Subject: Picking arm for greenhouse rail carts

Hello,

We supply picking equipment to builders of greenhouse rail carts, who fit it to their own machines. Growers can't find enough hands for cherry tomatoes, so we need a six-axis collaborative arm with a truss cutter, ready mounted on a deck for the cart. We expect to take 300 a year. It should be a mid-priced product.

The arm must carry 5 kg at the tool face, at least 800 mm from the shoulder axis. On the bare arm each joint should turn 150° each way, at 130°/s or more, and the tool must return to a taught point within 0.5 mm. The cutter has to take stalks up to 6 mm thick and keep hold of the truss until it is over the crate.

Some customers will fit other tools, so the tool face must follow ISO 9409-1-50-4-M6. Others will bolt the arm to their own plates, which have four M8 threads on a 148 mm circle. Our depth camera measures 60 x 22 x 20 mm and has two M3 threads 20 mm apart.

The deck covers a chassis of 1,990 x 750 mm. It has two rows of M8 threads, 143 mm left and 220 mm right of its centre line, at 195, 605 and 1,035 mm from the front end. Please include a housing with 320 x 250 x 200 mm clear for our power supply and computer. Without those, the whole unit may weigh 85 kg.

We supply 48 V for the arm, which should use about 200 W. The cart has 24 V and air at 6 bar. Greenhouses are humid, at 0 to 45 °C, and people work in the neighbouring rows. We need a stop button and a signal lamp, and the arm must not fall when the power fails.

Regards

**Design reasoning**

## What a stretched arm asks of its joints

I set 408 mm from shoulder to elbow and 376 mm from elbow to wrist. The last two joints add √(102.5² + 94²) = 139 mm, so the tool face reaches 923 mm from the shoulder axis.

Stretched out level, 5 kg loads the shoulder, J2, with 5 × 9.81 × 0.923 = 45 N m. The arm's and tool's own weight brings that to an estimated 120 N m. The elbow, J3, bears 5 × 9.81 × 0.515 = 25 N m of payload and about 55 N m in all. The first wrist joint, J4, bears about 10.5 N m, and J5 and J6 less. J1 stands upright and only accelerates the arm, but its bearing takes the tilting moment.

## Two joint sizes, three of each

One size for all six joints would be simplest to make. The small size fails at the shoulder: the payload's 45 N m alone exceeds its peak of 34. The large size fails at the wrist. Its bought gear, bearing and motor weigh 1.2 kg more per joint, which adds 1.2 × 9.81 × (0.784 + 0.784 + 0.860) = 29 N m at J2. That makes 149 N m, where I size motor and board for a mean of 140.

So J1 to J3 are large (Ø117) and J4 to J6 small (Ø76.6), and each joint size is made 900 times a year.

The gear follows from the 0.5 mm target. A planetary gear with 3 arcminutes of play would let the tool face move 0.8 mm at full reach. I choose strain wave gears and put a 17-bit encoder on each output; one count is 0.044 mm at 923 mm.

| | Large | Small |
|---|---|---|
| Gear, rated / peak | 87 / 207 N m | 10 / 34 N m |
| Worst holding load | 120 N m | 10.5 N m |
| Motor torque needed, before losses | 120 / 121 = 1.0 N m | 10.5 / 101 = 0.10 N m |
| Motor gives | 1.7 N m | 0.42 N m |
| Rotor speed | 25 rpm × 121 = 3,025 rpm | 30 rpm × 101 = 3,030 rpm |
| Bearing's tilting limit | 258 N m | 74 N m |

At rest the tilt is at most about 123 N m at J1 and 16 N m at J4.

## Holding the arm without power

A disc brake that holds 1 N m on the rotor needs a strong magnet. I use a spring-loaded pin that rises between the four arms of a star on the rotor shaft. A small solenoid only has to push the pin down. The star slips between greased shims at 1.6 N m, or 1.6 × 121 = 194 N m at the joint. That is above the 120 N m to hold and about half the 395 N m that the gear bears in an emergency, so a stop at speed doesn't break teeth. The small star slips at 0.22 × 101 = 22 N m.

## Wires through the middle, links joined from the side

A loom outside the joints would need a loop at each one for 350° of travel, among leaves. Instead two power wires and a CAN pair run from board to board through a tube on each joint's axis. In a large joint 175° over 133 mm is about 1,320° a metre. I estimate that AWG18 silicone wire bears 1,480; its life under this twist is to be tested.

That leaves no room for a central bolt, and flanges with outside screws would catch in the crop. Hexagon screws therefore stand in the rim of one link, and their heads pass through keyholes in the flange of the next. A 9° or 11° twist seats them, and a spanner tightens them through the seam. Between the links, only the upper tube's flanges have outside screws, under smooth collars. Twelve M4 screws on 100 mm share the large joint's peak: 207 / 0.05 / 12 = 345 N each. They must be of grade 8.8: tightened to 4 kN, each holds about 0.12 × 4,000 = 480 N by friction. A PTFE ring and a rubber band close each joint's seam.

The elbow steps sideways by 121.5 mm, so the Ø75 forearm swings past the Ø88 upper tube with 40 mm between them. In the upper tube's thinned ends, 207 N m gives about 16 MPa in 6061. Even trebled at the screw holes, that is half the 97 MPa it bears in fatigue.

## Cutting with the cart's air

An electric cutter would need its own motor and gear at the end of the arm. The cart already has air, so a 25 mm cylinder pushes a pin through sloping slots in two fingers. At 6 bar it gives 294 N. Through slots of 20.5° that is 147 / 0.374 × 28 / 77 = 143 N at the cut, 77 mm from the pivot, or an estimated 88 N after friction. A 6 mm stalk should take 55 N to cut and 15 N to press into the pads. A 20 mm cylinder would leave only 56 N.

The blades lie on the fingers' flanks, and rubber pads beside them hold the truss. The stroke ends 0.5° past parallel, so that the edges still cross when the parts give. A wedge under one blade keeps the edges pressed together, and disc springs close the pivot's play.

## Camera, hose and deck

The camera stands above the cutter on a printed bracket that two dowels locate. Its cable and both air tubes can't pass the hollow joints, so they run outside in a corrugated hose. The hose is tied to the forearm and ends on the last housing; only the three thin lines go on to the turning tool.

The foot stands on a 20 mm aluminium plate on two 60 mm channels. Six M8 bolts go through channels and deck into the chassis. The deck is 2 mm steel with 40 mm skirts.

## Processes for 300 arms

- **Housings:** gravity die cast in A356, since 900 of each size pay for a die. A sand core forms the inside, and a slide the ribbed port.
- **Foot and elbow bend:** sand cast, at 300 each.
- **Caps and collars:** injection moulded in PC-ABS, with drafted walls.
- **Flanges, cups and shafts:** turned, with the seats that must be concentric cut in one chucking where the shape allows.
- **Upper tube and forearm:** drawn stock, bored at the ends for bonded flanges.
- **Gripper box, lid and camera bracket:** printed in PETG, with no tooling.
- **Deck and controller housing:** laser cut, folded and powder coated.

Gears, motors, bearings, encoders, solenoids, shaft seals, cylinder, valves, lamp, stop button, safety relay and contactors are bought.

## Building and servicing it

Each joint is built and run in on the bench: motor core, housing, gear, output flange, wire tube, carrier, board. Deck, controller housing, frame and foot come next, then the joints and links from the foot outward. Wires are led through the open ports to the boards before seams and caps close. Gripper and hose come last. For service, three screws free a cap and open its board. The upper tube and forearm have plug pairs at both ends, so nothing is fished through a closed link.

## Against the brief

- **5 kg:** met on peak torque, 120 against 207 N m. Stretched out, J2 runs above its gear's life rating of 87 N m, and J4 just above its 10. At a steady 120 N m J2's gear would last (87 / 120)³ = 38% of its rated life. This stays open: the buyer has to name his picking poses and loads, so that the mean torque can be worked out before release. If that exceeds the rating, the joint needs a larger gear. Gear life is also to be tested.
- **Reach:** met, 923 mm against 800.
- **150° each way:** met on the bare arm; each joint by itself turns ±175°. There are no hard stops, so the controller must keep every joint within that to spare its wires. It must also stop the elbow short of full fold, where the wrist meets the shoulder. Deck, plate and hose leave a smaller window, and the hose is tight when J4 and J5 are both turned far; the controller must bar those angles, which have to be found with the hose fitted.
- **130°/s:** 150 and 180°/s by motor speed; J2's motor has little in hand (3,100 rpm against 3,025), so full load is to be tested.
- **0.5 mm:** to be tested.
- **6 mm stalks, holding the truss:** to be tested; 88 N against 70 is an estimate.
- **Tool face, foot, camera and chassis:** met. The tool face has four M6 threads on 50 mm, a Ø63 spigot, a Ø31.5 recess and a 6 mm pin hole; the foot has four 9 mm holes on 148 mm, and the camera's post two for M3, 20 mm apart. Inside its skirts the deck measures 1,996 x 756 mm, and its six holes match the chassis threads.
- **Controller housing:** met, 327 x 278 x 223 mm behind the safety relay, against 320 x 250 x 200. A housing of 370 mm would leave 44 mm beside the room kept clear, and the relay is 100 mm long, so the housing has 440 mm.
- **Mass:** not shown yet. The estimate is 78.4 kg against 85, but the cutter's guard and the closed controller housing will add to it; they must be reckoned in and the first unit weighed.
- **48 V, 200 W:** the voltage is met; the power is to be tested.
- **Humidity, 0 to 45 °C:** joints and caps are sealed; to be tested. The controller housing has open vents, so what stands in it must bear the damp. The vents must go, the cover be sealed and the cables from cart, valves and camera get sealed entries; whether the sheets alone then shed the heat at 45 °C has to be worked out once the buyer has named what supply and computer give off.
- **No fall without power:** the holding torque is met by calculation, 194 against 120 N m and 22 against 10.5. A rotor can turn up to 90° before an arm of its star meets the risen pin. At full reach J2, J3 and J4 together then let the tool sink 21 mm, and more while the stars slip; that is to be tested.
- **Stop button and lamp:** the lamp is met; stopping the arm is to be tested, and the button can't yet vent the cutter. By itself the button cuts no power, so a safety relay in the controller housing cuts the valves' 24 V at once and, through two contactors in series, the arm's 48 V after 1 s. Stretched out with 5 kg, J2 has 207 − 120 = 87 N m left to brake an estimated 10 kg m² from 150°/s, or 2.6 rad/s: 10 × 2.6 / 87 = 0.3 s. The contactors switch 20 A, and the arm draws 12 at most. We wire the relay to the button's socket and the contactors to the arm's, though these wires aren't in the model yet; the buyer leads his 48 V through the contactors and the valves' 24 V through the relay. The relay has no line to the drives: its second instant contact has to tell the buyer's computer, which must brake them over CAN. If it doesn't, the arm runs on until the contactors open, so this has to be tested with his computer. The valves' cable needs one of the entries that the housing still lacks.
- **People nearby:** not met yet, and contact with the arm is to be tested. The blades are bare, so the arm may pick only while nobody is in its row. That doesn't protect people in the neighbouring rows, so the cutter needs a fixed guard whose mouth admits a 6 mm stalk but no finger. A slot of 8 mm has to lie 20 mm from the blades (ISO 13857), so the guard takes over 40 mm along the stalk. Whether the trusses have that much bare stalk has to be measured before the guard can be shaped, and whether the arm still finds the stalks is to be tested. The model that follows still lacks this guard and the closed controller housing, and it can't be released without them.
- **Mid price:** not costed; bought parts, castings and assembly must be priced before release, and the buyer asked for his limit.

design.py (build123d, millimetres) builds the pieces and their assembly, and ends with product, the parts list, where each made piece names the folder of its shop programs. Its other words: bodies: what moves as one, the first standing still; joins: how the copies of a body hold; joints: a tree, each at 0 in the pose drawn; stops: copies that meet at the end of a range; loops: pins that close a linkage; couples: gears, screws, belts and cables; followers: pushed along until they touch; springs: their two ends; order: each copy with the way it comes from, and how far; show: about six seconds of the product at work; stands: false if it is held, hung or bolted down; mounted: what a wall, door or bench holds; part_of: the larger machine; yearly: how many are made in a year; spec: the ratings, loads, sizes and flows of such a product; drives: what moves each axis; tools: tool points with their payload; harnesses: wires and cables with their ends, holds and runs, cut to length; tolerances: datums, sizes and fits that matter, by piece. Part 1 of 5:

FILE: design.py
"""Six-axis collaborative arm (5 kg) with an air-driven truss cutter, on the deck of a greenhouse rail cart."""
import functools
import math

from build123d import *

# ---------------------------------------------------------------- skeleton
SHOULDER_HEIGHT = 122
UPPER_ARM = 408
FOREARM = 376
ELBOW_OFFSET = 121.5
RANGE = 175                 # each way from upright, on every axis; the bare arm's, of which frame, tool and hose leave less
SHOULDER_ANGLE = 80
ELBOW_ANGLE = 131
WRIST_1_ANGLE = -51
WRIST_2_ANGLE = 85

# ---------------------------------------------------------------- threads and fasteners
PITCH = {2: 0.4, 2.5: 0.45, 3: 0.5, 4: 0.7, 5: 0.8, 6: 1, 8: 1.25}
CLEAR = {2: 2.4, 2.5: 2.9, 3: 3.4, 4: 4.5, 5: 5.5, 6: 6.6, 8: 9}
CAP_HEAD = {2: 3.8, 2.5: 4.5, 3: 5.5, 4: 7, 5: 8.5, 6: 10, 8: 13}      # ISO 4762
HEX_HEAD = {3: (5.5, 2), 4: (7, 2.8)}                                  # ISO 4017: across flats, height
BUTTON_HEAD = {3: (5.7, 1.65), 4: (7.6, 2.2), 5: (9.5, 2.75)}          # ISO 7380
KEY = {2: 1.5, 2.5: 2, 3: 2.5, 4: 3, 5: 4, 6: 5, 8: 6}
SUNK_HEAD = 2.24            # ISO 10642, times the thread
TAPPING_D, TAPPING_PILOT = 2.9, 2.3
FIT = 0.03                  # off the shaft at a pilot
GEAR_FIT = 0.01             # off the shaft at the pilots that centre the gear, h6 in H7
COUPLING_FIT = 0.1          # off a flange or spigot that is set in its recess by hand
BEARING_BOND, JOURNAL_GRIP = 0.02, 0.006        # play round a bonded outer ring; k5 under an inner ring
PIN_GRIP = 0.02             # by which a pressed pin's hole is reamed small
BOND = 0.06                 # off the shaft at a glued seat

# ---------------------------------------------------------------- sizes that both joint modules share
RIM_SLANT = 15
BEAD = 1.6                  # round the rims of housing and cap
BEAD_HIGH, BEAD_RUN = 2.6, 5
REBATE, REBATE_DEEP = 0.9, 1.6          # milled square to the rim
GASKET_T, GASKET_FITTED = 2, 1.3        # closed-cell EPDM, squeezed by 35%
ARCH_DRAFT = 6
POCKET_DRAFT = 2.5
CAP_DRAFT = 1
CAP_LIP, CAP_LIP_IN = 2.4, 1.5
CAP_BOSS_D, CAP_BOSS, CAP_SEAT, CAP_NOTCH_W = 8.6, 8, 3.5, 6.2
CAP_WASHER = (3, 5.6, 0.5)
FLANGE_PROUD = 1.5          # of the output flange over its neighbour's rim
NOTCH_W, NOTCH_DEEP, NOTCH_R = 9, 0.5, 2
LOCATING = 2.5
O_RING_CORD, O_RING_ROOM = 1, 0.8
NOSE_GAP = 0.3              # from the nose ring to the housing, so that the ring bears on the gear alone; an O-ring closes it
LAND, LAND_CLEAR = 1.5, 0.2             # a seam is sealed on two lands: the nose ring's length, and the gap from the output flange's to the rim
RING_T, RING_GRIP, RING_PLAY = 0.8, 0.6, 0.3    # the endless sliding ring is RING_GRIP smaller than its lands
BAND_GRIP = 1               # by which a rubber band, unstretched, is smaller than its seat
BAND_PLAY = 0.4             # from each edge of a joint's band to the rim beside it
BAND_PRESS = 0.35           # by which each edge of a forearm band is squeezed
SEAL_W, TUBE_SEAL_W = 7, 3  # round the rotor shaft, and inside it round the wire tube
REGISTER = 1.5
FLAT, FLAT_PLAY = 0.45, 0.12            # two flats on the rotor shaft drive the wave generator, and its nut clamps out their play
NUT_SLOT_W, NUT_SLOT_IN, NUT_SLOT_DEEP = 3, 1.2, 2.5    # four round the generator's nut, for a peg spanner
HUB_LIP, TUBE_FLAT = 1, 0.3             # the wire tube is pressed into its hub against a lip; the encoder's screw stands on a flat
TAIL_LIP = 0.8              # of the carrier, under the wire tube's bearing
BRAKE_WAVES = 4             # wave washers nested in each brake
WAVE_PRESS = 0.2            # by which a wave washer is drawn higher than its room; its name gives its free height
SHIM, CLIP_RECESS = 0.5, 0.8
STAR_ARMS, STAR_ARM_W, STAR_T = 4, 4, 2
BRAKE_ROOM = 8              # from the star to the carrier
PIN_D, PIN_PLAY, PIN_GAP, PIN_STROKE = 7, 0.04, 0.5, 2  # released, the pin's top lies PIN_GAP under the star
PIN_BORE, PIN_BORE_DEEP, PIN_FLOOR, PIN_VENT = 5.2, 7.5, 0.8, 2
PIN_INSET = 1               # the pin stands further in than the solenoid, whose rod must pass the star's tips
SPRING_D, SPRING_WIRE, SPRING_COILS, SPRING_FREE = 4.8, 0.4, 11, 15 # 1.3 N with the pin in the star, 1.85 N released
SPRING_FITTED = PIN_BORE_DEEP + PIN_FLOOR
SOLENOID_D, SOLENOID_H, SOLENOID_THREAD, SOLENOID_PITCH = 13, 10, 8, 0.75
PLUNGER_D, PLUNGER_Z, PUSH_ROD_D = 5.5, (1.5, 7), 2
HUB_WALL, HUB_SCREW, HUB_SCREW_LEN, HUB_SCREW_Z = 3.5, 2, 3, 1.6    # of both encoders' scales
CARRIER_T = 4
CARRIER_SINK = 3.2
READER_D, READER_PITCH, READER_EAR, READER_W = 8, 14, 2, 7
BOARD_T = 1.6
BUSH_WALL, BUSH_SEAT, BUSH_LIP = 1.5, 2, 1.2
BUSH_BEAD, BUSH_BEAD_Z, BUSH_GROOVE = 0.3, 1.2, (1.1, 2.5)      # snaps into a groove of the wire tube or its hub
# angles about the joint's axis, from its port
STANDOFF_ANGLES = (60, 180, 300)
POST_ANGLES = (90, 210, 330)
CARRIER_ANGLES = (30, 150, 270)
TRUNK_ANGLE, MOTOR_ANGLE, BRAKE_ANGLE, HUB_SCREW_ANGLE, SENSOR_ANGLE = 0, 120, 180, 215, 240


def ring_of(d, angles):
    return [(d / 2 * math.cos(math.radians(a)), d / 2 * math.sin(math.radians(a))) for a in angles]


def evenly(count, start=0):
    return [start + 360 * k / count for k in range(count)]


class Module:
    """One size of joint. z runs from the output to the cap, z = 0 on the port's axis; the port looks along +x."""

    def __init__(self, **sizes):
        self.__dict__.update(sizes)
        self.body_r, self.nose_r = self.body_d / 2, self.nose_d / 2
        self.port_face = self.port - self.recess
        self.flange_face, self.flange_back = -self.seam - self.recess, -self.seam + FLANGE_PROUD
        self.flange_d, self.journal_d = self.pilot_d - COUPLING_FIT, self.bearing[0] + JOURNAL_GRIP
        self.land_d = self.nose_d - 3
        self.coupling_angles = [a for a in evenly(self.divisions) if a % 180]
        self.coupling = ring_of(self.coupling_pcd, self.coupling_angles)
        self.gear_spots = ring_of(self.gear_pcd, evenly(self.gear_screws, 180 / self.gear_screws))
        self.output_spots = ring_of(self.output_pcd, self.output_angles)
        self.hub_spots = ring_of(self.hub_pcd, evenly(6))
        self.inner_z = self.spline_z + self.spline_w            # the crossed roller bearing's rings
        self.outer_z = self.inner_z + 1
        self.hat_z = self.outer_z + self.roller_w               # the flexspline's brim
        self.front_z = self.hat_z + self.brim
        self.cup_z = self.front_z + self.plate
        self.ledge_z = self.cup_z + self.plate
        self.gear_head_z = self.outer_z - self.ring_t
        self.cam_z = self.spline_z + 1                          # the wave generator's face
        self.nose_end = self.cam_z + TUBE_SEAL_W + 0.5          # of the rotor shaft
        self.thread_end = self.nose_end + self.nose_thread[2]
        self.relief_end = self.thread_end + self.nose_thread[1] + 0.5
        self.nut_z = self.relief_end - 0.5                      # where the nut bears on the wave generator
        self.tube_seal_d = self.nose_thread[0] + 1
        self.front_bearing_z = self.cup_z - 0.5 - self.bearing[2]
        self.seal_z = self.hub_end + 1
        self.stack_end = self.stack_z + self.stack
        self.cavity_z = self.stack_end + self.winding + 1.5
        self.rear_bearing_z = self.cavity_z + 1
        self.carrier_top = self.cap_top - CAP_BOSS - self.standoff
        self.carrier_z = self.carrier_top - CARRIER_T
        self.star_top = self.carrier_z - BRAKE_ROOM
        self.star_z = self.star_top - STAR_T
        self.wave_z = self.star_z - SHIM - self.brake_wave[3] - (BRAKE_WAVES - 1) * self.brake_wave[2]
        self.shim_z = (self.wave_z - SHIM, self.star_z - SHIM, self.star_top)
        self.clip_z = (self.shim_z[0] - self.clip_t, self.star_top + SHIM)
        self.cup_top = self.rear_bearing_z + self.bearing[2] + self.preload[3] + 1.8
        self.pin_floor = self.cup_top - self.pin_hole
        self.pin_len = self.star_z - PIN_GAP - self.pin_floor - PIN_FLOOR
        self.tail_end = self.carrier_z - 1.5
        self.disc_z = self.tail_end - 3.8
        self.tail_bearing_z = self.carrier_z + TAIL_LIP
        self.ring_z = self.carrier_top + 2                      # the output encoder's hub
        self.board_z = self.carrier_top + self.post
        self.tube_z = (self.flange_face + HUB_LIP, self.board_z + BOARD_T + 1)
        self.mouth_z = self.flange_face - BUSH_GROOVE[1]        # of the tube's hub
        self.standoff_spots = ring_of(self.standoff_pcd, STANDOFF_ANGLES)
        self.post_spots = ring_of(self.post_pcd, POST_ANGLES) + ring_of(self.standoff_pcd, self.terminal_posts)
        self.carrier_spots = ring_of(self.carrier_pcd, CARRIER_ANGLES)
        self.solenoid_spot, self.pin_spot = (ring_of(2 * r, [BRAKE_ANGLE])[0] for r in (self.solenoid_r, self.solenoid_r - PIN_INSET))
        self.rotor_reader = Rot(0, 0, MOTOR_ANGLE) * Pos(self.rotor_reader_r, 0, self.carrier_top)
        self.output_reader = Rot(0, 0, SENSOR_ANGLE) * Pos(self.ring_d / 2 + 0.5 + READER_W / 2, 0, self.carrier_top)
        self.reader_spots = [tuple((at * Pos(0, s * READER_PITCH / 2, 0)).position)[:2] for at in (self.rotor_reader, self.output_reader) for s in (-1, 1)]
        self.rim = Plane((0, 0, self.rim_z), x_dir=(math.cos(math.radians(RIM_SLANT)), 0, math.sin(math.radians(RIM_SLANT))), z_dir=(-math.sin(math.radians(RIM_SLANT)), 0, math.cos(math.radians(RIM_SLANT))))
        self.cap_rim = self.rim.offset(GASKET_FITTED)
        self.port_plane = Plane((self.port, 0, 0), x_dir=(0, 0, -1), z_dir=(1, 0, 0))     # x toward the locating screw


LARGE = Module(
    name="Large", body_d=117, nose_d=115, nose_z=-60, seam=72, port=68.5, cap_top=83, rim_z=48, arch_z=-26, blend=8, cap_wall=2.6, cap_edge=8,
    recess=6, pilot_d=110, screw=4, divisions=14, coupling_pcd=100, keyhole_d=8.6, twist=9, coupling_len=14, nose_ring_z=-64.5,
    # port ribs and everything inside
    rib=3.5, eye_d=30, ring_rib_d=80, boss_w=9, pocket=22, window_w=16, window=38, cavity_d=108, ledge_d=94, ledge=12,
    gear="25, 120 to 1, high torque, 87 N m, peak 207 N m", ratio=121, pitch_d=63.5, spline_d=85, spline_w=10, spline_seat=2, spline_z=-68, brim=3,
    roller_d=110, roller_w=18, race_d=90, gear_pcd=102, gear_screws=12, gear_len=45, ring_t=4.5, plate=4,
    output_pcd=77, output_angles=evenly(12, 15), output_len=25, output_sink=4.5, skirt_d=89, o_ring=67,
    hub_d=40, hub_t=2.5, hub_spigot=24, hub_pcd=32, hub_screw=3, hub_len=8, tube_d=15, tube_wall=1.5, tube_grip=0.05, tail_bearing=(15, 21, 4), tail_bearing_name="6702",
    shaft_bore=17, shaft_end_d=24, bearing=(25, 37, 7), bearing_name="6805", shoulder_d=28.5, seal_d=40, boss_d=46, cam_hub_d=36, hub_end=-52, nose_thread=(22, 1, 3.5), nut_d=30,
    motor="70 x 25, bore 40, 1.7 N m, peak 4.8 N m, wound for 3100 rpm at 48 V", stator_d=70, stack=25, stack_z=-26, winding=5, gap_d=51, rotor_bore=40, stator_rim=2, cup_d=80,
    preload=(31, 36.6, 0.4, 1.7), brake_wave=(25.3, 35, 0.4, 0.9), brake_spring="free height 2.6, 112 N", clip_t=1.2, groove_d=23.9, clip_lug=4.4, clip_back=3, shim_d=35,
    star_d=52, star_root=36, solenoid_r=27.8, pin_hole=10, disc_d=46, rotor_reader_r=19, ring_d=32,
    carrier_d=102, skirt_od=84, skirt_id=64, carrier_pcd=72, standoff=40, standoff_pcd=92, post=15, post_pcd=80, terminal_posts=[166], board_d=100, way_r=41, tie_spots=[(-26, 0)],
    rated=87, peak=207, speed=150)
SMALL = Module(
    name="Small", body_d=76.6, nose_d=75, nose_z=-43.5, seam=53.5, port=49, cap_top=60, rim_z=33, arch_z=-23, blend=6, cap_wall=2.4, cap_edge=4,
    recess=5, pilot_d=71, screw=3, divisions=12, coupling_pcd=62, keyhole_d=6.8, twist=11, coupling_len=12, nose_ring_z=-47.3,
    rib=2.6, eye_d=21, ring_rib_d=49, boss_w=7, pocket=14, window_w=11, window=23, output_pcd=44, output_angles=[a + b for a in evenly(4, 45) for b in (-15, 15)],
    hub_d=24, hub_t=2, hub_spigot=14, hub_pcd=18.5, hub_screw=2, hub_len=6, tube_d=10, tube_wall=1, tube_grip=0.04,
    carrier_d=65, skirt_od=61, skirt_id=46, carrier_pcd=51.4, standoff=25, standoff_pcd=57.6, post=12, post_pcd=51, terminal_posts=[], board_d=64, way_r=25, tie_spots=[],
    # gear, motor and brake
    cavity_d=69, ledge_d=58, ledge=9, gear="14, 100 to 1, high torque, 10 N m, peak 34 N m", ratio=101, pitch_d=35.6, spline_d=50, spline_w=6, spline_seat=1.5, spline_z=-50, brim=2.5,
    roller_d=70, roller_w=14, race_d=55, gear_pcd=64, gear_screws=8, gear_len=35, ring_t=2.5, plate=3, output_len=16, output_sink=3.5, skirt_d=54, o_ring=37,
    shaft_bore=11, shaft_end_d=14, bearing=(15, 24, 5), bearing_name="6802", shoulder_d=17.6, seal_d=26, boss_d=31, cam_hub_d=24, hub_end=-38.5, nose_thread=(14, 0.5, 2.5), nut_d=20,
    tail_bearing=(10, 15, 4), tail_bearing_name="6700",
    motor="50 x 14, bore 26, 0.42 N m, peak 1.2 N m, 3800 rpm at 48 V", stator_d=50, stack=14, stack_z=-18.5, winding=4, gap_d=35, rotor_bore=26, stator_rim=1.6, cup_d=57.4,
    preload=(19.8, 23.6, 0.3, 1.2), brake_wave=(15.2, 21, 0.2, 0.5), brake_spring="free height 1.6, 25 N", clip_t=1, groove_d=14.3, clip_lug=3.6, clip_back=2.2, shim_d=21,
    star_d=34, star_root=22, solenoid_r=18.8, pin_hole=7.5, disc_d=30, rotor_reader_r=12.5, ring_d=22,
    rated=10, peak=34, speed=180)
LEAD_SLOT_W, TRUNK_SLOT_W = 11, 14
TIE_POST, TIE_THREAD = 35, 6.5       # on the elbow's output flange, where no board is near enough to tie the trunk to
TIE_HOLE, TIE_SPAN = 2.6, 4.8        # a pair of holes in each board, for the tie that holds the trunk wires

# ---------------------------------------------------------------- foot
FOOT_D, FOOT_T = 170, 20
FOOT_H = SHOULDER_HEIGHT - LARGE.seam
FOOT_BORE = 84
FOOT_BOLTS = ring_of(148, evenly(4, 45))
FOOT_SINK_D, FOOT_SINK = 14, 5
FOOT_DOWELS = [(10, -73), (10, 73)]
INLET_THREAD, INLET_PITCH, INLET_Z, INLET_FACE_D, INLET_FACE = 16, 1.5, 32, 22, 56
EARTH_SPOT, EARTH_POCKET, EARTH_THREAD, EARTH_LUG = (50, 0), (14, 7), 9, 0.8           # a bare pocket in the underside, its width and depth

# ---------------------------------------------------------------- upper arm
UPPER_D, UPPER_WALL = 88, 5
TUBE_FLANGE_T, TUBE_SPIGOT, TUBE_SEAT_D, TUBE_FLANGE_BORE = 8, 30, 83, 72
UPPER_LEN = UPPER_ARM - 2 * (LARGE.port_face + TUBE_FLANGE_T)
COLLAR = [(57.5, 0.3), (57.5, 7), (55.8, 15), (51, 21.5), (48.2, 25), (46.4, 30.5)]     # radius, height over the port's rim
COLLAR_WALL, COLLAR_DRAFT = 2.2, 0.1    # the slope of its end faces
COLLAR_SCREW_X, COLLAR_SCREW_Z, COLLAR_SEAT = 12, 23, 46.5
COLLAR_BOSS_D, COLLAR_SINK_D = 9, 6.2

# ---------------------------------------------------------------- elbow bend and forearm
BEND_SIDE = ELBOW_OFFSET - LARGE.seam       # from its large rim to the forearm's axis
BEND_RISE = 67.5                            # from the elbow's axis to its small rim
BEND_STRAIGHT = (8, 6)                      # plain collars at the large and the small end
BEND_WALL = 6
BEND_BORE, BEND_RING = (86, 50), (19, 15)   # behind each rim
FORE_D, FORE_WALL = 75, 4.5
FORE_GAP = 5                                # from a port's rim to the tube
FORE_SEAT_D, FORE_SPIGOT, FORE_NECK_D, FORE_BORE = 70, 35, 54, 44
FORE_DOWEL, FORE_DOWEL_ANGLE, FORE_DOWEL_IN, FORE_SLOT = (4, 6), 90, 31, 6.5           # on the underside; it clocks each end by a slot in its spigot
FORE_LEN = FOREARM - SMALL.port - BEND_RISE - 2 * FORE_GAP

# ---------------------------------------------------------------- tool end: ISO 9409-1-50-4-M6
TOOL_FACE = -94
TOOL_SPIGOT_D, TOOL_SPIGOT = 63, 7
TOOL_RECESS_D, TOOL_RECESS = 31.5, 6
TOOL_PCD = 50
TOOL_BOLTS = ring_of(TOOL_PCD, evenly(4, 45))
TOOL_RING_Z, TOOL_RING_BORE = -65, 48
TOOL_ROOM_D, TOOL_FLOOR = 54, -83
TOOL_SCREWS = ring_of(63, [a for a in evenly(12, 15) if a not in (15, 195)])
TOOL_SOCKET_Z, TOOL_SOCKET_THREAD, TOOL_SOCKET_PITCH, TOOL_SOCKET_FACE = TOOL_FACE + 22, 8, 0.75, 36.8
TOOL_THREAD, TOOL_DOWEL, TOOL_SOCKET_SEAT = 7.5, 6, 12
TOOL_BOARD_D, TOOL_BOARD_POST, TOOL_BOARD_THREAD = 51, 3, 5
TOOL_BOARD_SPOTS = ring_of(40, (90, 270))
TOOL_TIE = (-5, -11)

# ---------------------------------------------------------------- gripper: x forward from the tool face, z up
ADAPTER_T, ADAPTER_SPIGOT, ADAPTER_SINK, ADAPTER_THREAD = 18, 4, 12, 11
ADAPTER_FLANGE_D, ADAPTER_FLANGE_T = 88, 4      # the camera bracket seats on its front
BRACKET_SCREWS, BRACKET_DOWELS = (ring_of(76, angles) for angles in ((60, 120, 240, 300), (30, 270)))     # y and z
BRACKET_DOWEL, INSERT = (4, 10), (5, 6)         # diameter and length; the inserts are M4
FINGER_Z = -10
CYLINDER_W, CYLINDER_LEN, CYLINDER_TG, ROD_D, ROD_OUT, STROKE = 40, 37.5, 28, 12, 5, 15
CYLINDER_PORTS, CYLINDER_THREAD, ROD_THREAD = (5.5, 26.5), 10, 12
# The upper two holes take through screws into the adapter; the lower two lie over the adapter's own screws, and hold the fork only.
CYLINDER_UPPER, CYLINDER_LOWER = ([(s * CYLINDER_TG / 2, up * CYLINDER_TG / 2) for s in (-1, 1)] for up in (1, -1))
ELBOW_AXIS, ELBOW_REACH = 5.5, 12
FORK_X = ADAPTER_T + CYLINDER_LEN
FORK_BASE, FORK_CHEEK, FORK_GAP, FORK_R = 8, 11, 9.86, 3
PIVOT_X, PIVOT_D, PIVOT_LEN, PIVOT_THREAD = 140, 4, 25, 7
DISC_SPRING, DISC_SPRINGS = (4.2, 8, 0.3, 0.4), 3        # bore, outside, thickness, fitted height; how many in series
PIVOT_WASHER = (3.2, 7, 0.5)
FORK_W = 24.6               # with the disc springs it is longer than the pivot's shoulder, so the nut sets them
DRIVE_PIN_D, DRIVE_PIN_LEN, GUIDE_PLAY = 4, 24, 0.06
DRIVE_SHUT = 28             # from the pivot back to the drive pin, fingers shut
FINGER_OPEN, FINGER_ANGLE = 7, 2.5
FINGER_OVER = 0.5           # the stroke ends this far past parallel, so that the edges cross in spite of play and bending
FINGER_W, FINGER_LEN, JAW_IN, JAW_OUT, JAW_ROOT, JAW_TIP_R = 10, 100, 3.8, 7.8, 9, 1.8
JAW_TAPER_X, JAW_REBATE_X, TAIL_OUT = 14, (16, 24), 11      # the rebate takes the pad
LAP_W, TAIL_W, TONGUE_W, LAP_X, TAIL_X = 4.9, 3, 3.74, 8, -20
LAP_PLAY = 0.02             # between the laps, until the disc springs close it
CROTCH_R = 2.2
CAM_SLOT_W = DRIVE_PIN_D + 0.12         # hardened and greased
DRIVE_OPEN, DRIVE_OVER = ((-back * math.cos(math.radians(a)), back * math.sin(math.radians(a))) for back, a in ((DRIVE_SHUT + STROKE, FINGER_OPEN), (DRIVE_SHUT, -FINGER_OVER)))
SLOT_SLOPE = (DRIVE_OPEN[1] - DRIVE_OVER[1]) / (DRIVE_OVER[0] - DRIVE_OPEN[0])
DRIVE_NOW = -(DRIVE_OVER[0] * SLOT_SLOPE + DRIVE_OVER[1]) / (SLOT_SLOPE * math.cos(math.radians(FINGER_ANGLE)) - math.sin(math.radians(FINGER_ANGLE)))
ROD_TRAVEL = DRIVE_SHUT + STROKE - DRIVE_NOW
YOKE_LEN = PIVOT_X - DRIVE_SHUT - STROKE - FORK_X - ROD_OUT
YOKE_D, YOKE_THREAD, YOKE_STUD, YOKE_RELIEF, YOKE_ROUND, YOKE_END = 9, 6, 10, 2, 10, 4.5
BLADE_X, BLADE_T, BLADE_LAP, BLADE_BACK, BLADE_BEVEL, BLADE_HOLES = 77, 1, 0.6, 7.8, 25, (-12, 15, 42)      # the blades lie on the fingers' flanks, inside their outline
BLADE_TIP, BLADE_HEEL = -22, 55         # the edge's ends, from the place of the cut toward the pivot
STOP_W, STOP_REACH = 6, 3.6             # a tongue at each heel; the two overlap even when open, and stop the stalk on the edges
BLADE_PRESS, BLADE_SET = 0.02, 0.04     # the spacer is a wedge: with the laps closed the blades press by this at the heel, and by the set more at the tip
SPACER_T, BLADE_THREAD = BLADE_T + FINGER_W - 2 * LAP_W - BLADE_PRESS, 4.7        # at the heel
SET_ANGLE = math.degrees(BLADE_SET / (BLADE_HEEL - BLADE_TIP))
BLADE_SCREW_Z, BLADE_HOLE = (JAW_IN + JAW_OUT) / 2, 2.2        # a close fit for M2
PAD_LEN, PAD_W, PAD_T, PAD_R = 72, 8, 3, 1      # 30 Shore A: the pads give while the blades cut through
BOX = [(ADAPTER_T, -33), (150, -33), (150, 46), (105, 46), (87, 22), (ADAPTER_T, 22)]
BOX_W, BOX_WALL = 70, 2.5
BOX_WINDOW = (20, 27)
BOX_SEAM_X, BOX_SEAM_Z, BOX_SEAM_W, BOX_SEAM_DEEP = (95, 147), 11, 1.6, 0.8
BOX_PIVOT_HOLE = 8
APRON, APRON_WINDOW, APRON_Y, APRON_T = (26, 32), (15, 26), 2, 4       # round the fingers' root; its window lets the blades through
BOX_BOSSES, BOX_BOSS_D = [(76, -29.3), (146, -29), (146, 42), (80, 18.3)], 7
BOX_EAR, BOX_EAR_T = 10, 6
BOX_SCREWS, LID_EAR_SCREWS = [(-9, -38), (9, -38)], [(40, -14), (40, 8)]
AIR_X, AIR_Y, AIR_HOLE, AIR_TUBE = 112, 20, 8, 4
GROMMET_LIP, GROMMET_T = 0.7, 1.5       # round each air tube where it enters the box
BRACKET_D, BRACKET_NECK, BRACKET_TAIL, BRACKET_LOW = 94, 60, 30, -62
BRACKET_WINDOW, BRACKET_WINDOW_Z = (36, 40), 66
USB_D, LINES_D = 4, 8       # the camera's cable, alone and bundled with both air tubes
LEG_TIE_W, LEG_TIE_T, LEG_TIE_Z = 2.5, 1, 52        # it holds the bundle to the bracket's far leg
LINES_HELD = ((ADAPTER_FLANGE_T + ADAPTER_T) / 2, BRACKET_NECK / 2 + 1.5 * LEG_TIE_T + LINES_D / 2, LEG_TIE_Z)
BRACKET_TOP, LEDGE, LEDGE_H = 99, 16, 19
POST_X, POST_W, POST_TOP, POST_HOLES = (-4, 12), 32, 172, (136, 148, 160)
POST_TONGUE, POST_SCREWS = 13, [(-9, 93), (9, 93)]      # the tongue lies on the bracket's back
CAMERA, CAMERA_SCREWS, CAMERA_SINK = (20, 60, 22), 20, 7        # deep, wide, high
CAMERA_Z = BRACKET_TOP + CAMERA[2] / 2
CAMERA_SPOTS = [(s * CAMERA_SCREWS / 2, CAMERA_Z) for s in (-1, 1)]
HOSE_D = 21.2
# The hose ends on top of the last joint, out of the turning tool's way, and only the thin lines in it go on to the turning tool
HOSE_END, HOSE_END_WAY = (-83, 44, 42), (-0.62, 0.75, -0.22)      # the way from the arm
SADDLE_SIZE, SADDLE_BRIDGE, SADDLE_PLAY = (18, 26), 2.5, 0.3     # bonded behind the housing; its tie passes through a tunnel under the hose

# ---------------------------------------------------------------- deck and cabinet; heights from the deck's top
DECK_SIZE, DECK_AT, DECK_H, DECK_T = (2000, 760), (0, 280), 40, 2
CABINET_SIZE, CABINET_AT, CABINET_H, CABINET_T = (440, 284), (-22, 820), 226, 1.5
CABINET_FLANGE, COVER_LIP, COVER_PLAY = 22, 22, 2       # play over the walls, for the cover's bends
COVER_SCREW_Y, COVER_SCREW_X, COVER_SCREW_IN = (-185, 0, 185), (-110, 110), 14
SWITCH_Y, SWITCH_RAIL, SWITCH_RAIL_LEN = -160, (35, 7.5, 1), 240        # a top-hat rail under the two front bolts: wide, high, thick
SAFETY_RELAY, SAFETY_RELAY_X, CONTACTOR, CONTACTOR_X = (22.5, 100, 120), -50, (45, 58, 57), (-10, 40)       # wide, long, high
SWITCH_FOOT, SWITCH_CATCH, SWITCH_PLAY = 3, 0.5, 0.1        # their feet snap under the rail's lips
CABINET_BOLTS = [(x, y) for x in (-105, 105) for y in (SWITCH_Y, 160)]
VENT, VENT_PITCH, VENT_COUNT, VENT_AT = (60, 4), 10, 7, (100, 100)      # slots in both sides: along and above the middle of the floor
ARM_SOCKET, STOP_SOCKET, SOCKET_PLAY = (104, 89), (-95, 60), 0.3        # across the front and along the right side, and their heights
SOCKET_NUT = (19, 3)
STOP_BOX, STOP_BOX_AT, STOP_BOX_SCREWS = (110, 70, 40), (75, -165), 80
STOP_KNOB_D, STOP_KNOB, STOP_KNOB_X = 36, 24, 33
BEND_RELIEF, CORNER_GAP = 1, 0.2        # at the corners of folded sheet

# ---------------------------------------------------------------- mounting frame; heights from the deck's top
RAIL_H, RAIL_W, RAIL_WALL = 60, 40, 5
RAIL_X, RAIL_Y = (-143, 220), (-630, 360)
PLATE_X, PLATE_Y, PLATE_T, PLATE_EDGE = (-225, 240), (-150, 360), 20, 0.5
PLATE_TOP = RAIL_H + PLATE_T
PLATE_SINK, DOWEL_DEPTH, CLAMP_THREAD = 8.5, 10, 12.5
PLATE_BOLT_Y, LID_SCREW_Y = (-110, 320), (-590, -190)
RAIL_HOLE_Y = (-520, *PLATE_BOLT_Y)     # in both flanges
CHASSIS_BOLTS = [(x, y) for x in RAIL_X for y in RAIL_HOLE_Y]       # through the rails' lower flanges and the deck, into the cart's cross members
LID_T, LID_GAP = 3, 2
STRIP_W, STRIP_T, STRIP_SCREW_Y = 40, 5, (-590, -390, -190)      # under the lids' seam
LAMP_AT, LAMP_D, LAMP_BASE, LAMP_LENS, LAMP_SCREWS = (-52, -590), 54, 25, 90, 36
VALVE_AT, DUMP_AT, VALVE_SCREWS, VALVE_PORT = (-20, -330), (95, -330), 22, 29.5
VALVE_W, VALVE_H, VALVE_LEN, DUMP_LEN, VALVE_COIL = 27, 18, 65, 50, 37.5
VALVE_OUTLETS, VALVE_EXHAUSTS, DUMP_EXHAUST = (-9.5, 9.5), (-19, 19), 15
TIE_W, TIE_T, TIE_TWIST = 4.8, 1.3, 4
HOSE_TIES = [(260, 267, 26, -12), (293, 259, -4, 13)]     # along and round the forearm; the angles at which the hose crosses and leaves it
TIE_REACH = (FORE_D + HOSE_D) / 2 + 2 * TIE_T
HOSE_START, HOSE_START_WAY = (-30, -250, 28), (1, 0, 0)         # in the bay
# where the fitter leads the hose: to the clamp, in a coil and an S to the ties, and over the wrist to the tool
HOSE_BAY = [(35, -235, 28), (75, -170, 28), (55, -100, 30), (5, -80, 35), (-45, -93, 55)]
HOSE_LOOP = [(-170, -140, 130), (-125, -110, 190), (-170, -230, 150), (-115, -370, 90), (-30, -385, 75), (30, -300, 140), (-10, -180, 230), (-155, -85, 315), (-245, -50, 385)]
HOSE_WRIST = [(-145, -60, 495), (-90, -95, 475), (-35, -115, 465), (15, -100, 490), (-5, 35, 590), (-70, 130, 665)]
LINES_LOOP = [(-100, 65, 35), (-80, 135, 20), (-45, 160, 15), (-30, 105, 30), (-15, 40, 50)]       # from the tool face; the slack that the last joint winds up
CLAMP_AT, CLAMP_TURN, CLAMP_RISE = (-120, -120), 20, 30     # the hose leaves it to the left, so many degrees forward and upward
CLAMP_W, CLAMP_H, CLAMP_SCREWS = 20, 40, 34
HOSE_SLOT, HOSE_SLOT_W = (24, 80), 26       # in the plate, so far behind the clamp; the hose comes up through it


# ================================================================ features
def level(z, way=1):
    """A face at height z that looks up (1) or down (-1), with x as the piece's; y is too if it looks up, and reversed if down."""
    return Plane((0, 0, z), x_dir=(1, 0, 0), z_dir=(0, 0, way))


def broken(corners):
    """An outline whose corners may carry a third number, their chamfer."""
    points = []
    for before, here, after in zip(corners[-1:] + corners[:-1], corners, corners[1:] + corners[:1]):
        if len(here) == 2:
            points.append(here)
        else:
            for other in (before, after):
                share = here[2] / math.dist(here[:2], other[:2])
                points.append((here[0] + (other[0] - here[0]) * share, here[1] + (other[1] - here[1]) * share))
    return points


def turned(profile, mode=Mode.ADD):
    """Revolves a profile of (radius, z) about the z axis."""
    with BuildSketch(Plane.XZ) as half:
        with BuildLine():
            Polyline(*broken(profile), close=True)
        make_face()
    revolve(half.sketch, Axis.Z, mode=mode)


def sleeve(bore, d, z0, z1, edge=0):
    corners = [(bore / 2, z0), (d / 2, z0), (d / 2, z1), (bore / 2, z1)]
    return [(*c, edge) if edge and c[0] else c for c in corners]


def drilled(face, spots, d, depth, mode=Mode.SUBTRACT):
    """Holes into a face; on a level face the spots are the piece's x and y."""
    flip = -1 if face.z_dir.Z < -0.99 else 1
    with Locations(*[face.location * Pos(x, flip * y) for x, y in spots]):
        Cylinder(d / 2, depth, align=(Align.CENTER, Align.CENTER, Align.MAX), mode=mode)


def tapped(face, spots, size, depth):
    """Blind threads, drilled two pitches deeper."""
    drilled(face, spots, size, depth)
    drilled(face, spots, size - PITCH[size], depth + 2 * PITCH[size])


def cored(face, spots, d, depth):
    """Moulded holes, which widen by their draft."""
    with Locations(*[face.location * Pos(x, y) for x, y in spots]):
        Cone(d / 2 + depth * math.tan(math.radians(CAP_DRAFT)), d / 2, depth, align=(Align.CENTER, Align.CENTER, Align.MAX), mode=Mode.SUBTRACT)


def countersunk(face, spots, size, depth):
    drilled(face, spots, CLEAR[size], depth)
    top = SUNK_HEAD * size / 2
    flip = -1 if face.z_dir.Z < -0.99 else 1
    with Locations(*[face.location * Pos(x, flip * y) for x, y in spots]):
        Cone(CLEAR[size] / 2, top, top - CLEAR[size] / 2, align=(Align.CENTER, Align.CENTER, Align.MAX), mode=Mode.SUBTRACT)


def radial(angle, r, z):
    """A face at radius r that looks outward."""
    out = Vector(*ring_of(2, [angle])[0], 0)
    return Plane(out * r + Vector(0, 0, z), x_dir=Vector(0, 0, 1).cross(out), z_dir=out)


def notch(angle, floor, width, corner, z0, z1):
    """A notch in a rim, from radius floor outward."""
    with BuildSketch(level(z0).rotated((0, 0, angle))) as shape:
        with Locations((floor + 30, 0)):
            RectangleRounded(60, width, corner)
    extrude(shape.sketch, z1 - z0, mode=Mode.SUBTRACT)


def ring_piece(profile):
    with BuildPart() as ring:
        turned(profile)
    return ring.part


def coupling_seat(m, rim, depth=None):
    """The screw side of a coupling: pilot recess and threads."""
    drilled(rim, [(0, 0)], m.pilot_d, m.recess)
    with Locations(rim.location):
        Cone(m.pilot_d / 2, m.pilot_d / 2 + 0.4, 0.4, align=(Align.CENTER, Align.CENTER, Align.MAX), mode=Mode.SUBTRACT)
    if depth:
        drilled(rim.offset(-m.recess), m.coupling, m.screw, depth)
    else:
        tapped(rim.offset(-m.recess), m.coupling, m.screw, coupling_thread(m))


def locating_notch(m, rim):
    with Locations(rim.location * Pos(m.nose_r + 1, 0)):
        Box(9, CAP_HEAD[LOCATING] + 0.1, m.recess, align=(Align.CENTER, Align.CENTER, Align.MAX), mode=Mode.SUBTRACT)


def coupling_thread(m):
    return m.coupling_len - m.recess - FLANGE_PROUD + 1.2


def coupling_keyholes(m, face):
    """The keyhole side of a coupling, in a flange whose front lies at z = face."""
    thick = m.recess + FLANGE_PROUD
    with BuildSketch(level(face)) as slots:
        for a in m.coupling_angles:
            start, end = ring_of(m.coupling_pcd, (a, a + m.twist))
            SlotArc(Edge.make_three_point_arc(start, ring_of(m.coupling_pcd, [a + m.twist / 2])[0], end), CLEAR[m.screw])
        with Locations(*ring_of(m.coupling_pcd, [a + m.twist for a in m.coupling_angles])):
            Circle(m.keyhole_d / 2)
    extrude(slots.sketch, thick, mode=Mode.SUBTRACT)
    notch(0, m.pilot_d / 2 - NOTCH_DEEP, NOTCH_W, NOTCH_R, face, face + m.recess + LAND_CLEAR)       # it stops short of the land that is sealed on
    tapped(radial(0, m.pilot_d / 2 - NOTCH_DEEP, face + m.recess / 2), [(0, 0)], LOCATING, 5)


# ================================================================ joint modules: made pieces
def slanted_band(m, rows):
    """A ring round the slanted rim, through rows of (radius, height over the rim)."""
    ovals = [Face(Wire([Edge.make_ellipse(*rim_oval(r), Plane(m.rim.origin + (0, 0, h), m.rim.x_dir, m.rim.z_dir))])) for r, h in rows]
    return Solid.make_loft([oval.outer_wire() for oval in ovals], ruled=True)


def housing_tee(m, stock=0):
    with BuildPart() as tee:
        with Locations(radial(0, 0, 0)):
            Cylinder(m.nose_r, m.port + stock, rotation=(0, 0, 90), align=(Align.CENTER, Align.CENTER, Align.MIN))
        Cylinder(m.body_r, 4 * m.body_r, rotation=(0, 0, 180))
    return tee.part


def housing_skin(m, tee, stock=0):
    """Blends port and barrel, and gives them the arched step at the nose and the bead at the rim."""
    lean = math.tan(math.radians(ARCH_DRAFT))
    crown, foot = m.arch_z - lean * m.body_r, m.nose_z + 1
    arch_r = (m.body_r ** 2 + (crown - foot) ** 2) / (2 * (crown - foot))
    with BuildPart() as skin:
        add(tee)
        fillet(skin.edges().filter_by(GeomType.BSPLINE).sort_by(SortBy.LENGTH)[-1], m.blend)
        with Locations(*[Plane((0, 0, crown - arch_r), x_dir=(0, 0, -1), z_dir=(0, side, 0)) for side in (-1, 1)]):
            Cone(arch_r, arch_r + lean * m.body_d, m.body_d, align=(Align.CENTER, Align.CENTER, Align.MIN), mode=Mode.SUBTRACT)
        split(bisect_by=level(m.nose_z), keep=Keep.TOP)
        with Locations((0, 0, m.nose_z - stock)):
            Cylinder(m.nose_r, m.arch_z + 1 - m.nose_z + stock, rotation=(0, 0, 180), align=(Align.CENTER, Align.CENTER, Align.MIN))
        add(slanted_band(m, [(m.body_r - 0.4, -BEAD_RUN), (m.body_r + BEAD, -BEAD_HIGH), (m.body_r + BEAD, stock + 1)]))
        split(bisect_by=m.rim.offset(stock), keep=Keep.BOTTOM)
    return skin.part


def housing_bore(m):
    back = m.ledge_z + m.ledge
    return [(0, m.nose_z - 1), (m.roller_d / 2 + 0.4, m.nose_z - 1), (m.roller_d / 2 + 0.4, m.nose_z), (m.roller_d / 2, m.nose_z + 0.4), (m.roller_d / 2, m.ledge_z),
            (m.ledge_d / 2, m.ledge_z), (m.ledge_d / 2, back), (m.cavity_d / 2, back, 0.8), (m.cavity_d / 2, m.cap_top), (0, m.cap_top)]


def rim_oval(r):
    """The half axes of the oval in which the slanted rim cuts a cylinder."""
    return r / math.cos(math.radians(RIM_SLANT)), r


def port_pockets(m):
    """The cored pockets between the port's ribs; their floors follow the barrel."""
    step, cells = 360 / m.divisions, []
    face = m.port_plane.offset(-m.recess + 1).location * Rot(180, 0, 0)
    for inner, outer, web in ((m.eye_d / 2 + m.rib, (m.ring_rib_d - m.rib) / 2, m.rib), ((m.ring_rib_d + m.rib) / 2, m.pilot_d / 2 - 1.5, m.boss_w)):
        with BuildSketch() as cell:
            Circle(outer)
            Circle(inner, mode=Mode.SUBTRACT)
            with Locations((web / 2 / math.sin(math.radians(step / 2)), 0)):
                Polygon((0, 0), *ring_of(4 * outer, (-step / 2, step / 2)), align=None, mode=Mode.INTERSECT)
            fillet(cell.vertices(), m.rib * 0.6)
        one = Solid.extrude_taper(cell.face(), (0, 0, m.pocket), POCKET_DRAFT)
        cells += [one.moved(face * Rot(0, 0, a)) for a in evenly(m.divisions, step / 2) if web == m.boss_w or abs(a - 180) > step]      # the wire window takes two
    cells.append(Solid.make_cone(m.eye_d / 2, m.eye_d / 2 - m.pocket * math.tan(math.radians(POCKET_DRAFT)), m.pocket).moved(face))
    return [cell.split(radial(math.degrees(math.asin(cell.center().Y / m.body_r)), m.body_r + 0.2, 0)) for cell in cells]


def housing(m):
    pockets = port_pockets(m)
    with BuildPart() as tee:
        add(housing_tee(m))
        coupling_seat(m, m.port_plane)
        add(pockets, mode=Mode.SUBTRACT)
        with BuildSketch(m.port_plane):         # wire window
            SlotCenterPoint((-(m.window - m.window_w / 2) / 2, 0), (0, 0), m.window_w)
        extrude(amount=m.ledge_d / 2 - m.port, mode=Mode.SUBTRACT)
    with BuildPart() as part:
        add(housing_skin(m, tee.part))
        turned(housing_bore(m), Mode.SUBTRACT)
        with BuildSketch(m.rim):                # rebate for the cap's lip
            Ellipse(*rim_oval(m.body_r - REBATE))
        extrude(amount=-REBATE_DEEP, mode=Mode.SUBTRACT)
        locating_notch(m, m.port_plane)
        drilled(level(m.ledge_z, -1), m.gear_spots, m.screw, m.ledge)
    return part.part


def cap_wall(m, inset):
    """The cap's drafted outside, or its inside if inset by the wall."""
    top, r = m.cap_top - inset, m.nose_r + 0.1 - inset
    with BuildPart() as solid:
        with BuildSketch(Plane.XZ) as half:
            Polygon((0, 0), (r + m.cap_top * math.tan(math.radians(CAP_DRAFT)), 0), (r, top), (0, top), align=None)
            fillet(half.vertices().group_by(Axis.Y)[-1].sort_by(Axis.X)[-1], m.cap_edge - inset)
        revolve(axis=Axis.Z)
    return solid.part


def cap_notches(m, width, z, taper):
    """At each screw a slot from the screw outward, from height z up through the top."""
    with BuildSketch(level(z)) as slots:
        with PolarLocations(m.standoff_pcd / 2 + 10, len(STANDOFF_ANGLES), STANDOFF_ANGLES[0]):
            SlotCenterToCenter(20, width)
    return extrude(slots.sketch, m.cap_top - z + 1, taper=taper, mode=Mode.PRIVATE)


def cap_outside(m):
    with BuildPart() as skin:
        add(cap_wall(m, 0))
        add(slanted_band(m, [(m.body_r + BEAD, GASKET_FITTED - 1), (m.body_r + BEAD - 0.1, GASKET_FITTED + BEAD_HIGH - 1), (m.body_r - 1.2, GASKET_FITTED + BEAD_RUN - 0.5)]))
        split(bisect_by=m.cap_rim, keep=Keep.TOP)
        add(cap_notches(m, CAP_NOTCH_W, m.cap_top - CAP_SEAT, -2 * CAP_DRAFT), mode=Mode.SUBTRACT)      # open to the edge, so that they drain
    return skin.part


def cap(m):
    """It stands on its three standoffs; the gasket takes up what is left at the rim."""
    with BuildPart() as room:
        add(cap_wall(m, m.cap_wall))
        add(cap_notches(m, CAP_BOSS_D, m.cap_top - CAP_SEAT - m.cap_wall, -2 * CAP_DRAFT), mode=Mode.SUBTRACT)
        with Locations(*[(x, y, m.cap_top - CAP_BOSS) for x, y in m.standoff_spots]):
            Cone(CAP_BOSS_D / 2 - 0.3, CAP_BOSS_D / 2 - 0.15, CAP_BOSS - CAP_SEAT, align=(Align.CENTER, Align.CENTER, Align.MIN), mode=Mode.SUBTRACT)
    with BuildPart() as lip:
        Cylinder(m.body_r - CAP_LIP_IN, 2 * m.cap_top)
        split(bisect_by=m.cap_rim.offset(-CAP_LIP), keep=Keep.TOP)
        split(bisect_by=m.cap_rim, keep=Keep.BOTTOM)
    with BuildPart() as part:
        add(cap_outside(m))
        add(lip.part)
        add(room.part, mode=Mode.SUBTRACT)
        cored(level(m.cap_top - CAP_SEAT), m.standoff_spots, CLEAR[3], CAP_BOSS - CAP_SEAT)
    return part.part


def gasket_outline(m):
    with BuildSketch() as ring:
        Ellipse(*rim_oval(m.body_r + BEAD - 0.2))
        Ellipse(*rim_oval(m.body_r - CAP_LIP_IN + 0.2), mode=Mode.SUBTRACT)
    return ring.sketch


def cap_gasket(m):
    with BuildPart() as part:
        extrude(gasket_outline(m), GASKET_T)
    return part.part


def output_flange_profile(m):
    r, top = m.flange_d / 2, m.spline_z + m.spline_w * 0.55
    seal, land, collar = m.o_ring / 2 + O_RING_CORD + 0.2, m.land_d / 2, LAND_CLEAR - m.seam
    return [(m.hub_d / 2 + 0.1, m.flange_face), (r, m.flange_face, 0.5), (r, collar), (land, collar), (land, m.flange_back),
            (m.skirt_d / 2, m.flange_back), (m.skirt_d / 2, top, 0.3), (m.spline_d / 2 + 0.01, top, 0.3),
            (m.spline_d / 2 + 0.01, m.spline_z), (seal, m.spline_z), (seal, m.spline_z - O_RING_ROOM), (m.hub_spigot / 2, m.spline_z - O_RING_ROOM),
            (m.hub_spigot / 2, m.flange_face + m.hub_t, 0.3), (m.hub_d / 2 + 0.1, m.flange_face + m.hub_t)]


def output_flange(m):
    front = level(m.flange_face, -1)
    with BuildPart() as part:
        turned(output_flange_profile(m))
        coupling_keyholes(m, m.flange_face)
        drilled(front, m.output_spots, CLEAR[m.screw], m.spline_z - m.flange_face)
        drilled(front, m.output_spots, CAP_HEAD[m.screw] + 0.5, m.output_sink)
        drilled(front, m.hub_spots, m.hub_screw, m.spline_z - m.flange_face)
        if m.tie_spots:
            tapped(front, m.tie_spots, 3, TIE_THREAD)
    return part.part


def nose_ring_profile(m):
    bore, pocket, pilot, land = m.race_d / 2 + 1.5, m.roller_d / 2 + 0.2, m.roller_d / 2 - 0.05, m.land_d / 2
    face, rebate, end = m.nose_z - NOSE_GAP, m.nose_z - O_RING_ROOM, m.nose_ring_z - LAND
    return [(bore, m.gear_head_z), (pocket, m.gear_head_z), (pocket, end), (land, end), (land, m.nose_ring_z), (m.nose_r, m.nose_ring_z, 0.3), (m.nose_r, rebate),
            (land, rebate), (land, face), (pilot, face), (pilot, m.outer_z), (bore, m.outer_z)]


def nose_ring(m):
    with BuildPart() as part:
        turned(nose_ring_profile(m))
        drilled(level(m.outer_z), m.gear_spots, CLEAR[m.screw], m.ring_t)
    return part.part


def sliding_ring_profile(m):
    """It bridges the seam and seals on both lands, whatever the seam's width; the locating notch ends outside it."""
    bore = m.land_d - RING_GRIP
    return sleeve(bore, bore + 2 * RING_T, RING_PLAY - m.seam, m.nose_ring_z - RING_PLAY)


def band_profile(m):
    """It covers the sliding ring and backs it up, and touches neither rim."""
    return sleeve(m.land_d + 2 * RING_T - BAND_GRIP, m.nose_d + 0.2, BAND_PLAY - m.seam, m.nose_ring_z - BAND_PLAY)


def tube_hub_profile(m):
    back, spigot, seat, bore = m.spline_z - O_RING_ROOM - 0.2, (m.hub_spigot - FIT) / 2, (m.tube_d - m.tube_grip) / 2, m.tube_d / 2 - m.tube_wall
    return [(bore, m.mouth_z), (m.tube_d / 2, m.mouth_z, 0.3), (m.tube_d / 2, m.flange_face), (m.hub_d / 2, m.flange_face), (m.hub_d / 2, m.flange_face + m.hub_t), (spigot, m.flange_face + m.hub_t),
            (spigot, back, 0.3), (seat, back, 0.3), (seat, m.tube_z[0]), (bore, m.tube_z[0])]

def bush_groove(m, end, way):
    """Its floor's diameter and its flanks, behind an end from which the metal runs toward way."""
    return m.tube_d - 2 * BUSH_BEAD - 0.1, *sorted(end + way * z for z in BUSH_GROOVE)


def tube_hub(m):
    floor, z0, z1 = bush_groove(m, m.mouth_z, 1)
    with BuildPart() as part:
        turned(tube_hub_profile(m))
        turned(sleeve(floor, m.tube_d + 1, z0, z1), Mode.SUBTRACT)
        countersunk(level(m.flange_face, -1), m.hub_spots, m.hub_screw, m.hub_t)
    return part.part


def wire_tube_profile(m, stock=0):
    (front, back), r, bore = m.tube_z, m.tube_d / 2 + stock, m.tube_d / 2 - m.tube_wall
    return [(bore, front), (r, front, 0.3 + stock), (r, back, 0.3 + stock), (bore, back)]       # the chamfers lead it into hub, seal and bearing


def tube_flat(m):
    return m.ring_z + HUB_SCREW_Z - 1.5, m.ring_z + HUB_SCREW_Z + 1.5


def wire_tube(m):
    """Hardened and ground from end to end: the tube seal runs on it, and it is the output encoder's shaft."""
    floor, z0, z1 = bush_groove(m, m.tube_z[1], -1)
    with BuildPart() as tube:
        turned(wire_tube_profile(m))
        turned(sleeve(floor, m.tube_d + 1, z0, z1), Mode.SUBTRACT)
        notch(0, m.tube_d / 2 - TUBE_FLAT, 20, 1, *tube_flat(m))
    return tube.part


def wire_bush_profile(m):
    """Caps an end of the way through the wire tube, which lies at z = 0."""
    mouth, seat, bead, r = m.tube_d / 2 - m.tube_wall - 0.1, m.tube_d / 2 + 0.02, m.tube_d / 2 - BUSH_BEAD, m.tube_d / 2 + BUSH_WALL
    return [(bead, -BUSH_SEAT, 0.4), (r, -BUSH_SEAT), (r, BUSH_LIP, 0.4), (mouth, BUSH_LIP, 0.7), (mouth, 0), (seat, 0), (seat, -BUSH_BEAD_Z), (bead, -BUSH_BEAD_Z)]


def front_flange_profile(m):
    outer, lip, r = (m.bearing[1] + BEARING_BOND) / 2, m.bearing[1] / 2 - 1.3, (m.roller_d - GEAR_FIT) / 2
    spigot = m.stator_d / 2 - FIT / 2
    return [(m.seal_d / 2, m.seal_z, 0.5), (m.boss_d / 2, m.seal_z, 0.5), (m.boss_d / 2, m.front_z), (r, m.front_z, 0.3), (r, m.cup_z, 0.4), (spigot, m.cup_z), (spigot, m.cup_z + REGISTER, 0.3),
            (spigot - 1.1, m.cup_z + REGISTER), (spigot - 1.1, m.cup_z - 0.3), (outer, m.cup_z - 0.3, 0.4), (outer, m.front_bearing_z), (lip, m.front_bearing_z), (lip, m.seal_z + SEAL_W), (m.seal_d / 2, m.seal_z + SEAL_W)]


def front_flange(m):
    with BuildPart() as part:
        turned(front_flange_profile(m))
        drilled(level(m.cup_z), m.gear_spots, CLEAR[m.screw], m.plate)
    return part.part


def motor_cup_profile(m):
    seat, room, outer = m.stator_d / 2, m.stator_d / 2 - m.stator_rim + 0.5, (m.bearing[1] + BEARING_BOND) / 2
    floor, r, mouth, clip = m.rear_bearing_z + m.bearing[2] + m.preload[3], m.roller_d / 2 - 0.2, m.preload[0] / 2 - 0.5, m.groove_d / 2 + m.clip_lug + 0.6
    return [(seat, m.cup_z, 0.4), (r, m.cup_z), (r, m.ledge_z, 0.5), (m.cup_d / 2, m.ledge_z), (m.cup_d / 2, m.cup_top, 0.4), (clip, m.cup_top), (clip, m.cup_top - CLIP_RECESS),
            (mouth, m.cup_top - CLIP_RECESS), (mouth, floor), (outer, floor), (outer, m.cavity_z, 0.4), (room, m.cavity_z), (room, m.stack_end), (seat, m.stack_end)]


def lead_floor(m):
    return m.gap_d / 2 + 1.5


def motor_cup(m):
    with BuildPart() as part:
        turned(motor_cup_profile(m))
        drilled(level(m.ledge_z), m.gear_spots, CLEAR[m.screw], m.plate)
        tapped(level(m.cup_top), m.carrier_spots, 3, 7)
        drilled(level(m.cup_top), [m.pin_spot], PIN_D, m.pin_hole - 0.5)        # guides the brake pin
        drilled(level(m.cup_top), [m.pin_spot], PIN_D - 0.2, m.pin_hole)
        drilled(level(m.cup_top), [m.pin_spot], PIN_VENT, m.cup_top - m.cavity_z)
        notch(MOTOR_ANGLE, lead_floor(m), LEAD_SLOT_W, 3.5, m.cavity_z - 1, m.cup_top)
    return part.part


def rotor_shaft_profile(m):
    bore, end, journal, collar = m.shaft_bore / 2, m.shaft_end_d / 2 - 0.01, m.journal_d / 2, m.shoulder_d / 2
    seat, stop, front = (m.rotor_bore - BOND) / 2, m.rotor_bore / 2 + 1.5, m.front_bearing_z + m.bearing[2]
    crest, nose = m.nose_thread[0] / 2, (m.nose_thread[0] - GEAR_FIT) / 2
    return [(bore, m.nose_end), (crest, m.nose_end, 0.6 * m.nose_thread[1]), (crest, m.thread_end), (nose, m.relief_end), (nose, m.hub_end),
            (journal, m.hub_end, 0.2), (journal, front), (collar, front), (collar, m.stack_z - 2.5), (stop, m.stack_z - 2.5), (stop, m.stack_z),
            (seat, m.stack_z), (seat, m.stack_end, 0.5), (collar, m.stack_end), (collar, m.rear_bearing_z), (journal, m.rear_bearing_z), (journal, m.disc_z, 0.2), (end, m.disc_z), (end, m.tail_end, 0.3), (bore, m.tail_end)]


def shaft_grooves(m):
    """Floor's diameter and flanks: the thread's relief, and two grooves DIN 471."""
    d, pitch, length = m.nose_thread
    return [(d - 1.5 * pitch, m.thread_end, m.relief_end), (m.groove_d, m.clip_z[0], m.clip_z[0] + m.clip_t + 0.1), (m.groove_d, m.clip_z[1] - 0.1, m.clip_z[1] + m.clip_t)]


def rotor_shaft(m):
    with BuildPart() as part:
        turned(rotor_shaft_profile(m))
        for floor, z0, z1 in shaft_grooves(m):
            turned(sleeve(floor, m.shoulder_d, z0, z1), Mode.SUBTRACT)
        for a in evenly(2):
            notch(a, m.nose_thread[0] / 2 - FLAT, 20, 1, m.nose_end, m.hub_end)
    return part.part


def generator_nut_profile(m):
    """Its outside centres in the wave generator, and the tube seal sits in its mouth."""
    bore, seat, r, floor = m.nose_thread[0] / 2, m.tube_seal_d / 2, (m.nut_d - FIT) / 2, m.cam_z + TUBE_SEAL_W
    return [(seat, m.cam_z, 0.3), (r, m.cam_z), (r, m.nut_z, 0.3), (bore, m.nut_z), (bore, floor), (seat, floor)]


def generator_nut(m):
    with BuildPart() as nut:
        turned(generator_nut_profile(m))
        for a in evenly(4):
            notch(a, m.nut_d / 2 - NUT_SLOT_IN, NUT_SLOT_W, 1, m.cam_z, m.cam_z + NUT_SLOT_DEEP)
    return nut.part


def star_outline(m):
    with BuildSketch() as star:
        Circle(m.star_root / 2)
        for a in evenly(STAR_ARMS, 180 / STAR_ARMS)[:STAR_ARMS // 2]:
            Rectangle(m.star_d, STAR_ARM_W, rotation=a)
        fillet(star.vertices(), 0.8)
        Circle(m.bearing[0] / 2 + 0.12, mode=Mode.SUBTRACT)
    return star.sketch


def brake_star(m):
    with BuildPart() as part:
        extrude(star_outline(m), STAR_T)
    return part.part


def brake_pin_profile(m):
    """Its spring lies in its bore."""
    r = (PIN_D - PIN_PLAY) / 2
    return [(PIN_BORE / 2, 0), (r, 0, 0.3), (r, m.pin_len, 0.2), (0, m.pin_len), (0, PIN_BORE_DEEP), (PIN_BORE / 2, PIN_BORE_DEEP)]


def make_brake_spring():
    return ring_piece(sleeve(SPRING_D - 2 * SPRING_WIRE, SPRING_D, 0, SPRING_FITTED))


def carrier_profile(m):
    low, register, seat, lip = m.cup_top - REGISTER, (m.cup_d + FIT) / 2, (m.tail_bearing[1] + BEARING_BOND) / 2, m.tail_bearing[1] / 2 - 0.8
    return [(register, low, 0.3), (m.skirt_od / 2, low), (m.skirt_od / 2, m.carrier_z - 3 * (m is SMALL)), (m.carrier_d / 2, m.carrier_z - 3 * (m is SMALL), 0.5), (m.carrier_d / 2, m.carrier_top, 0.5),
            (seat, m.carrier_top, 0.3), (seat, m.tail_bearing_z), (lip, m.tail_bearing_z), (lip, m.carrier_z), (m.skirt_id / 2, m.carrier_z), (m.skirt_id / 2, m.cup_top), (register, m.cup_top)]


def carrier(m):
    top, tall = level(m.carrier_top), m.carrier_top - m.cup_top
    with BuildPart() as part:
        turned(carrier_profile(m))
        drilled(top, m.carrier_spots, CLEAR[3], tall)
        drilled(top, m.carrier_spots, CAP_HEAD[3] + 0.5, CARRIER_SINK)
        tapped(top, m.standoff_spots + m.post_spots, 3, 7)
        drilled(top, m.reader_spots, 2, CARRIER_T)
        drilled(top, [m.solenoid_spot], SOLENOID_THREAD, CARRIER_T)
        drilled(top, ring_of(2 * m.rotor_reader_r, [MOTOR_ANGLE]), READER_D + 0.1, CARRIER_T)
        notch(TRUNK_ANGLE, m.way_r, TRUNK_SLOT_W, 3.5, m.cup_top - REGISTER, m.carrier_top)
        notch(MOTOR_ANGLE, m.skirt_id / 2 - 1, LEAD_SLOT_W, 3.5, m.cup_top - REGISTER, m.carrier_top)
    return part.part
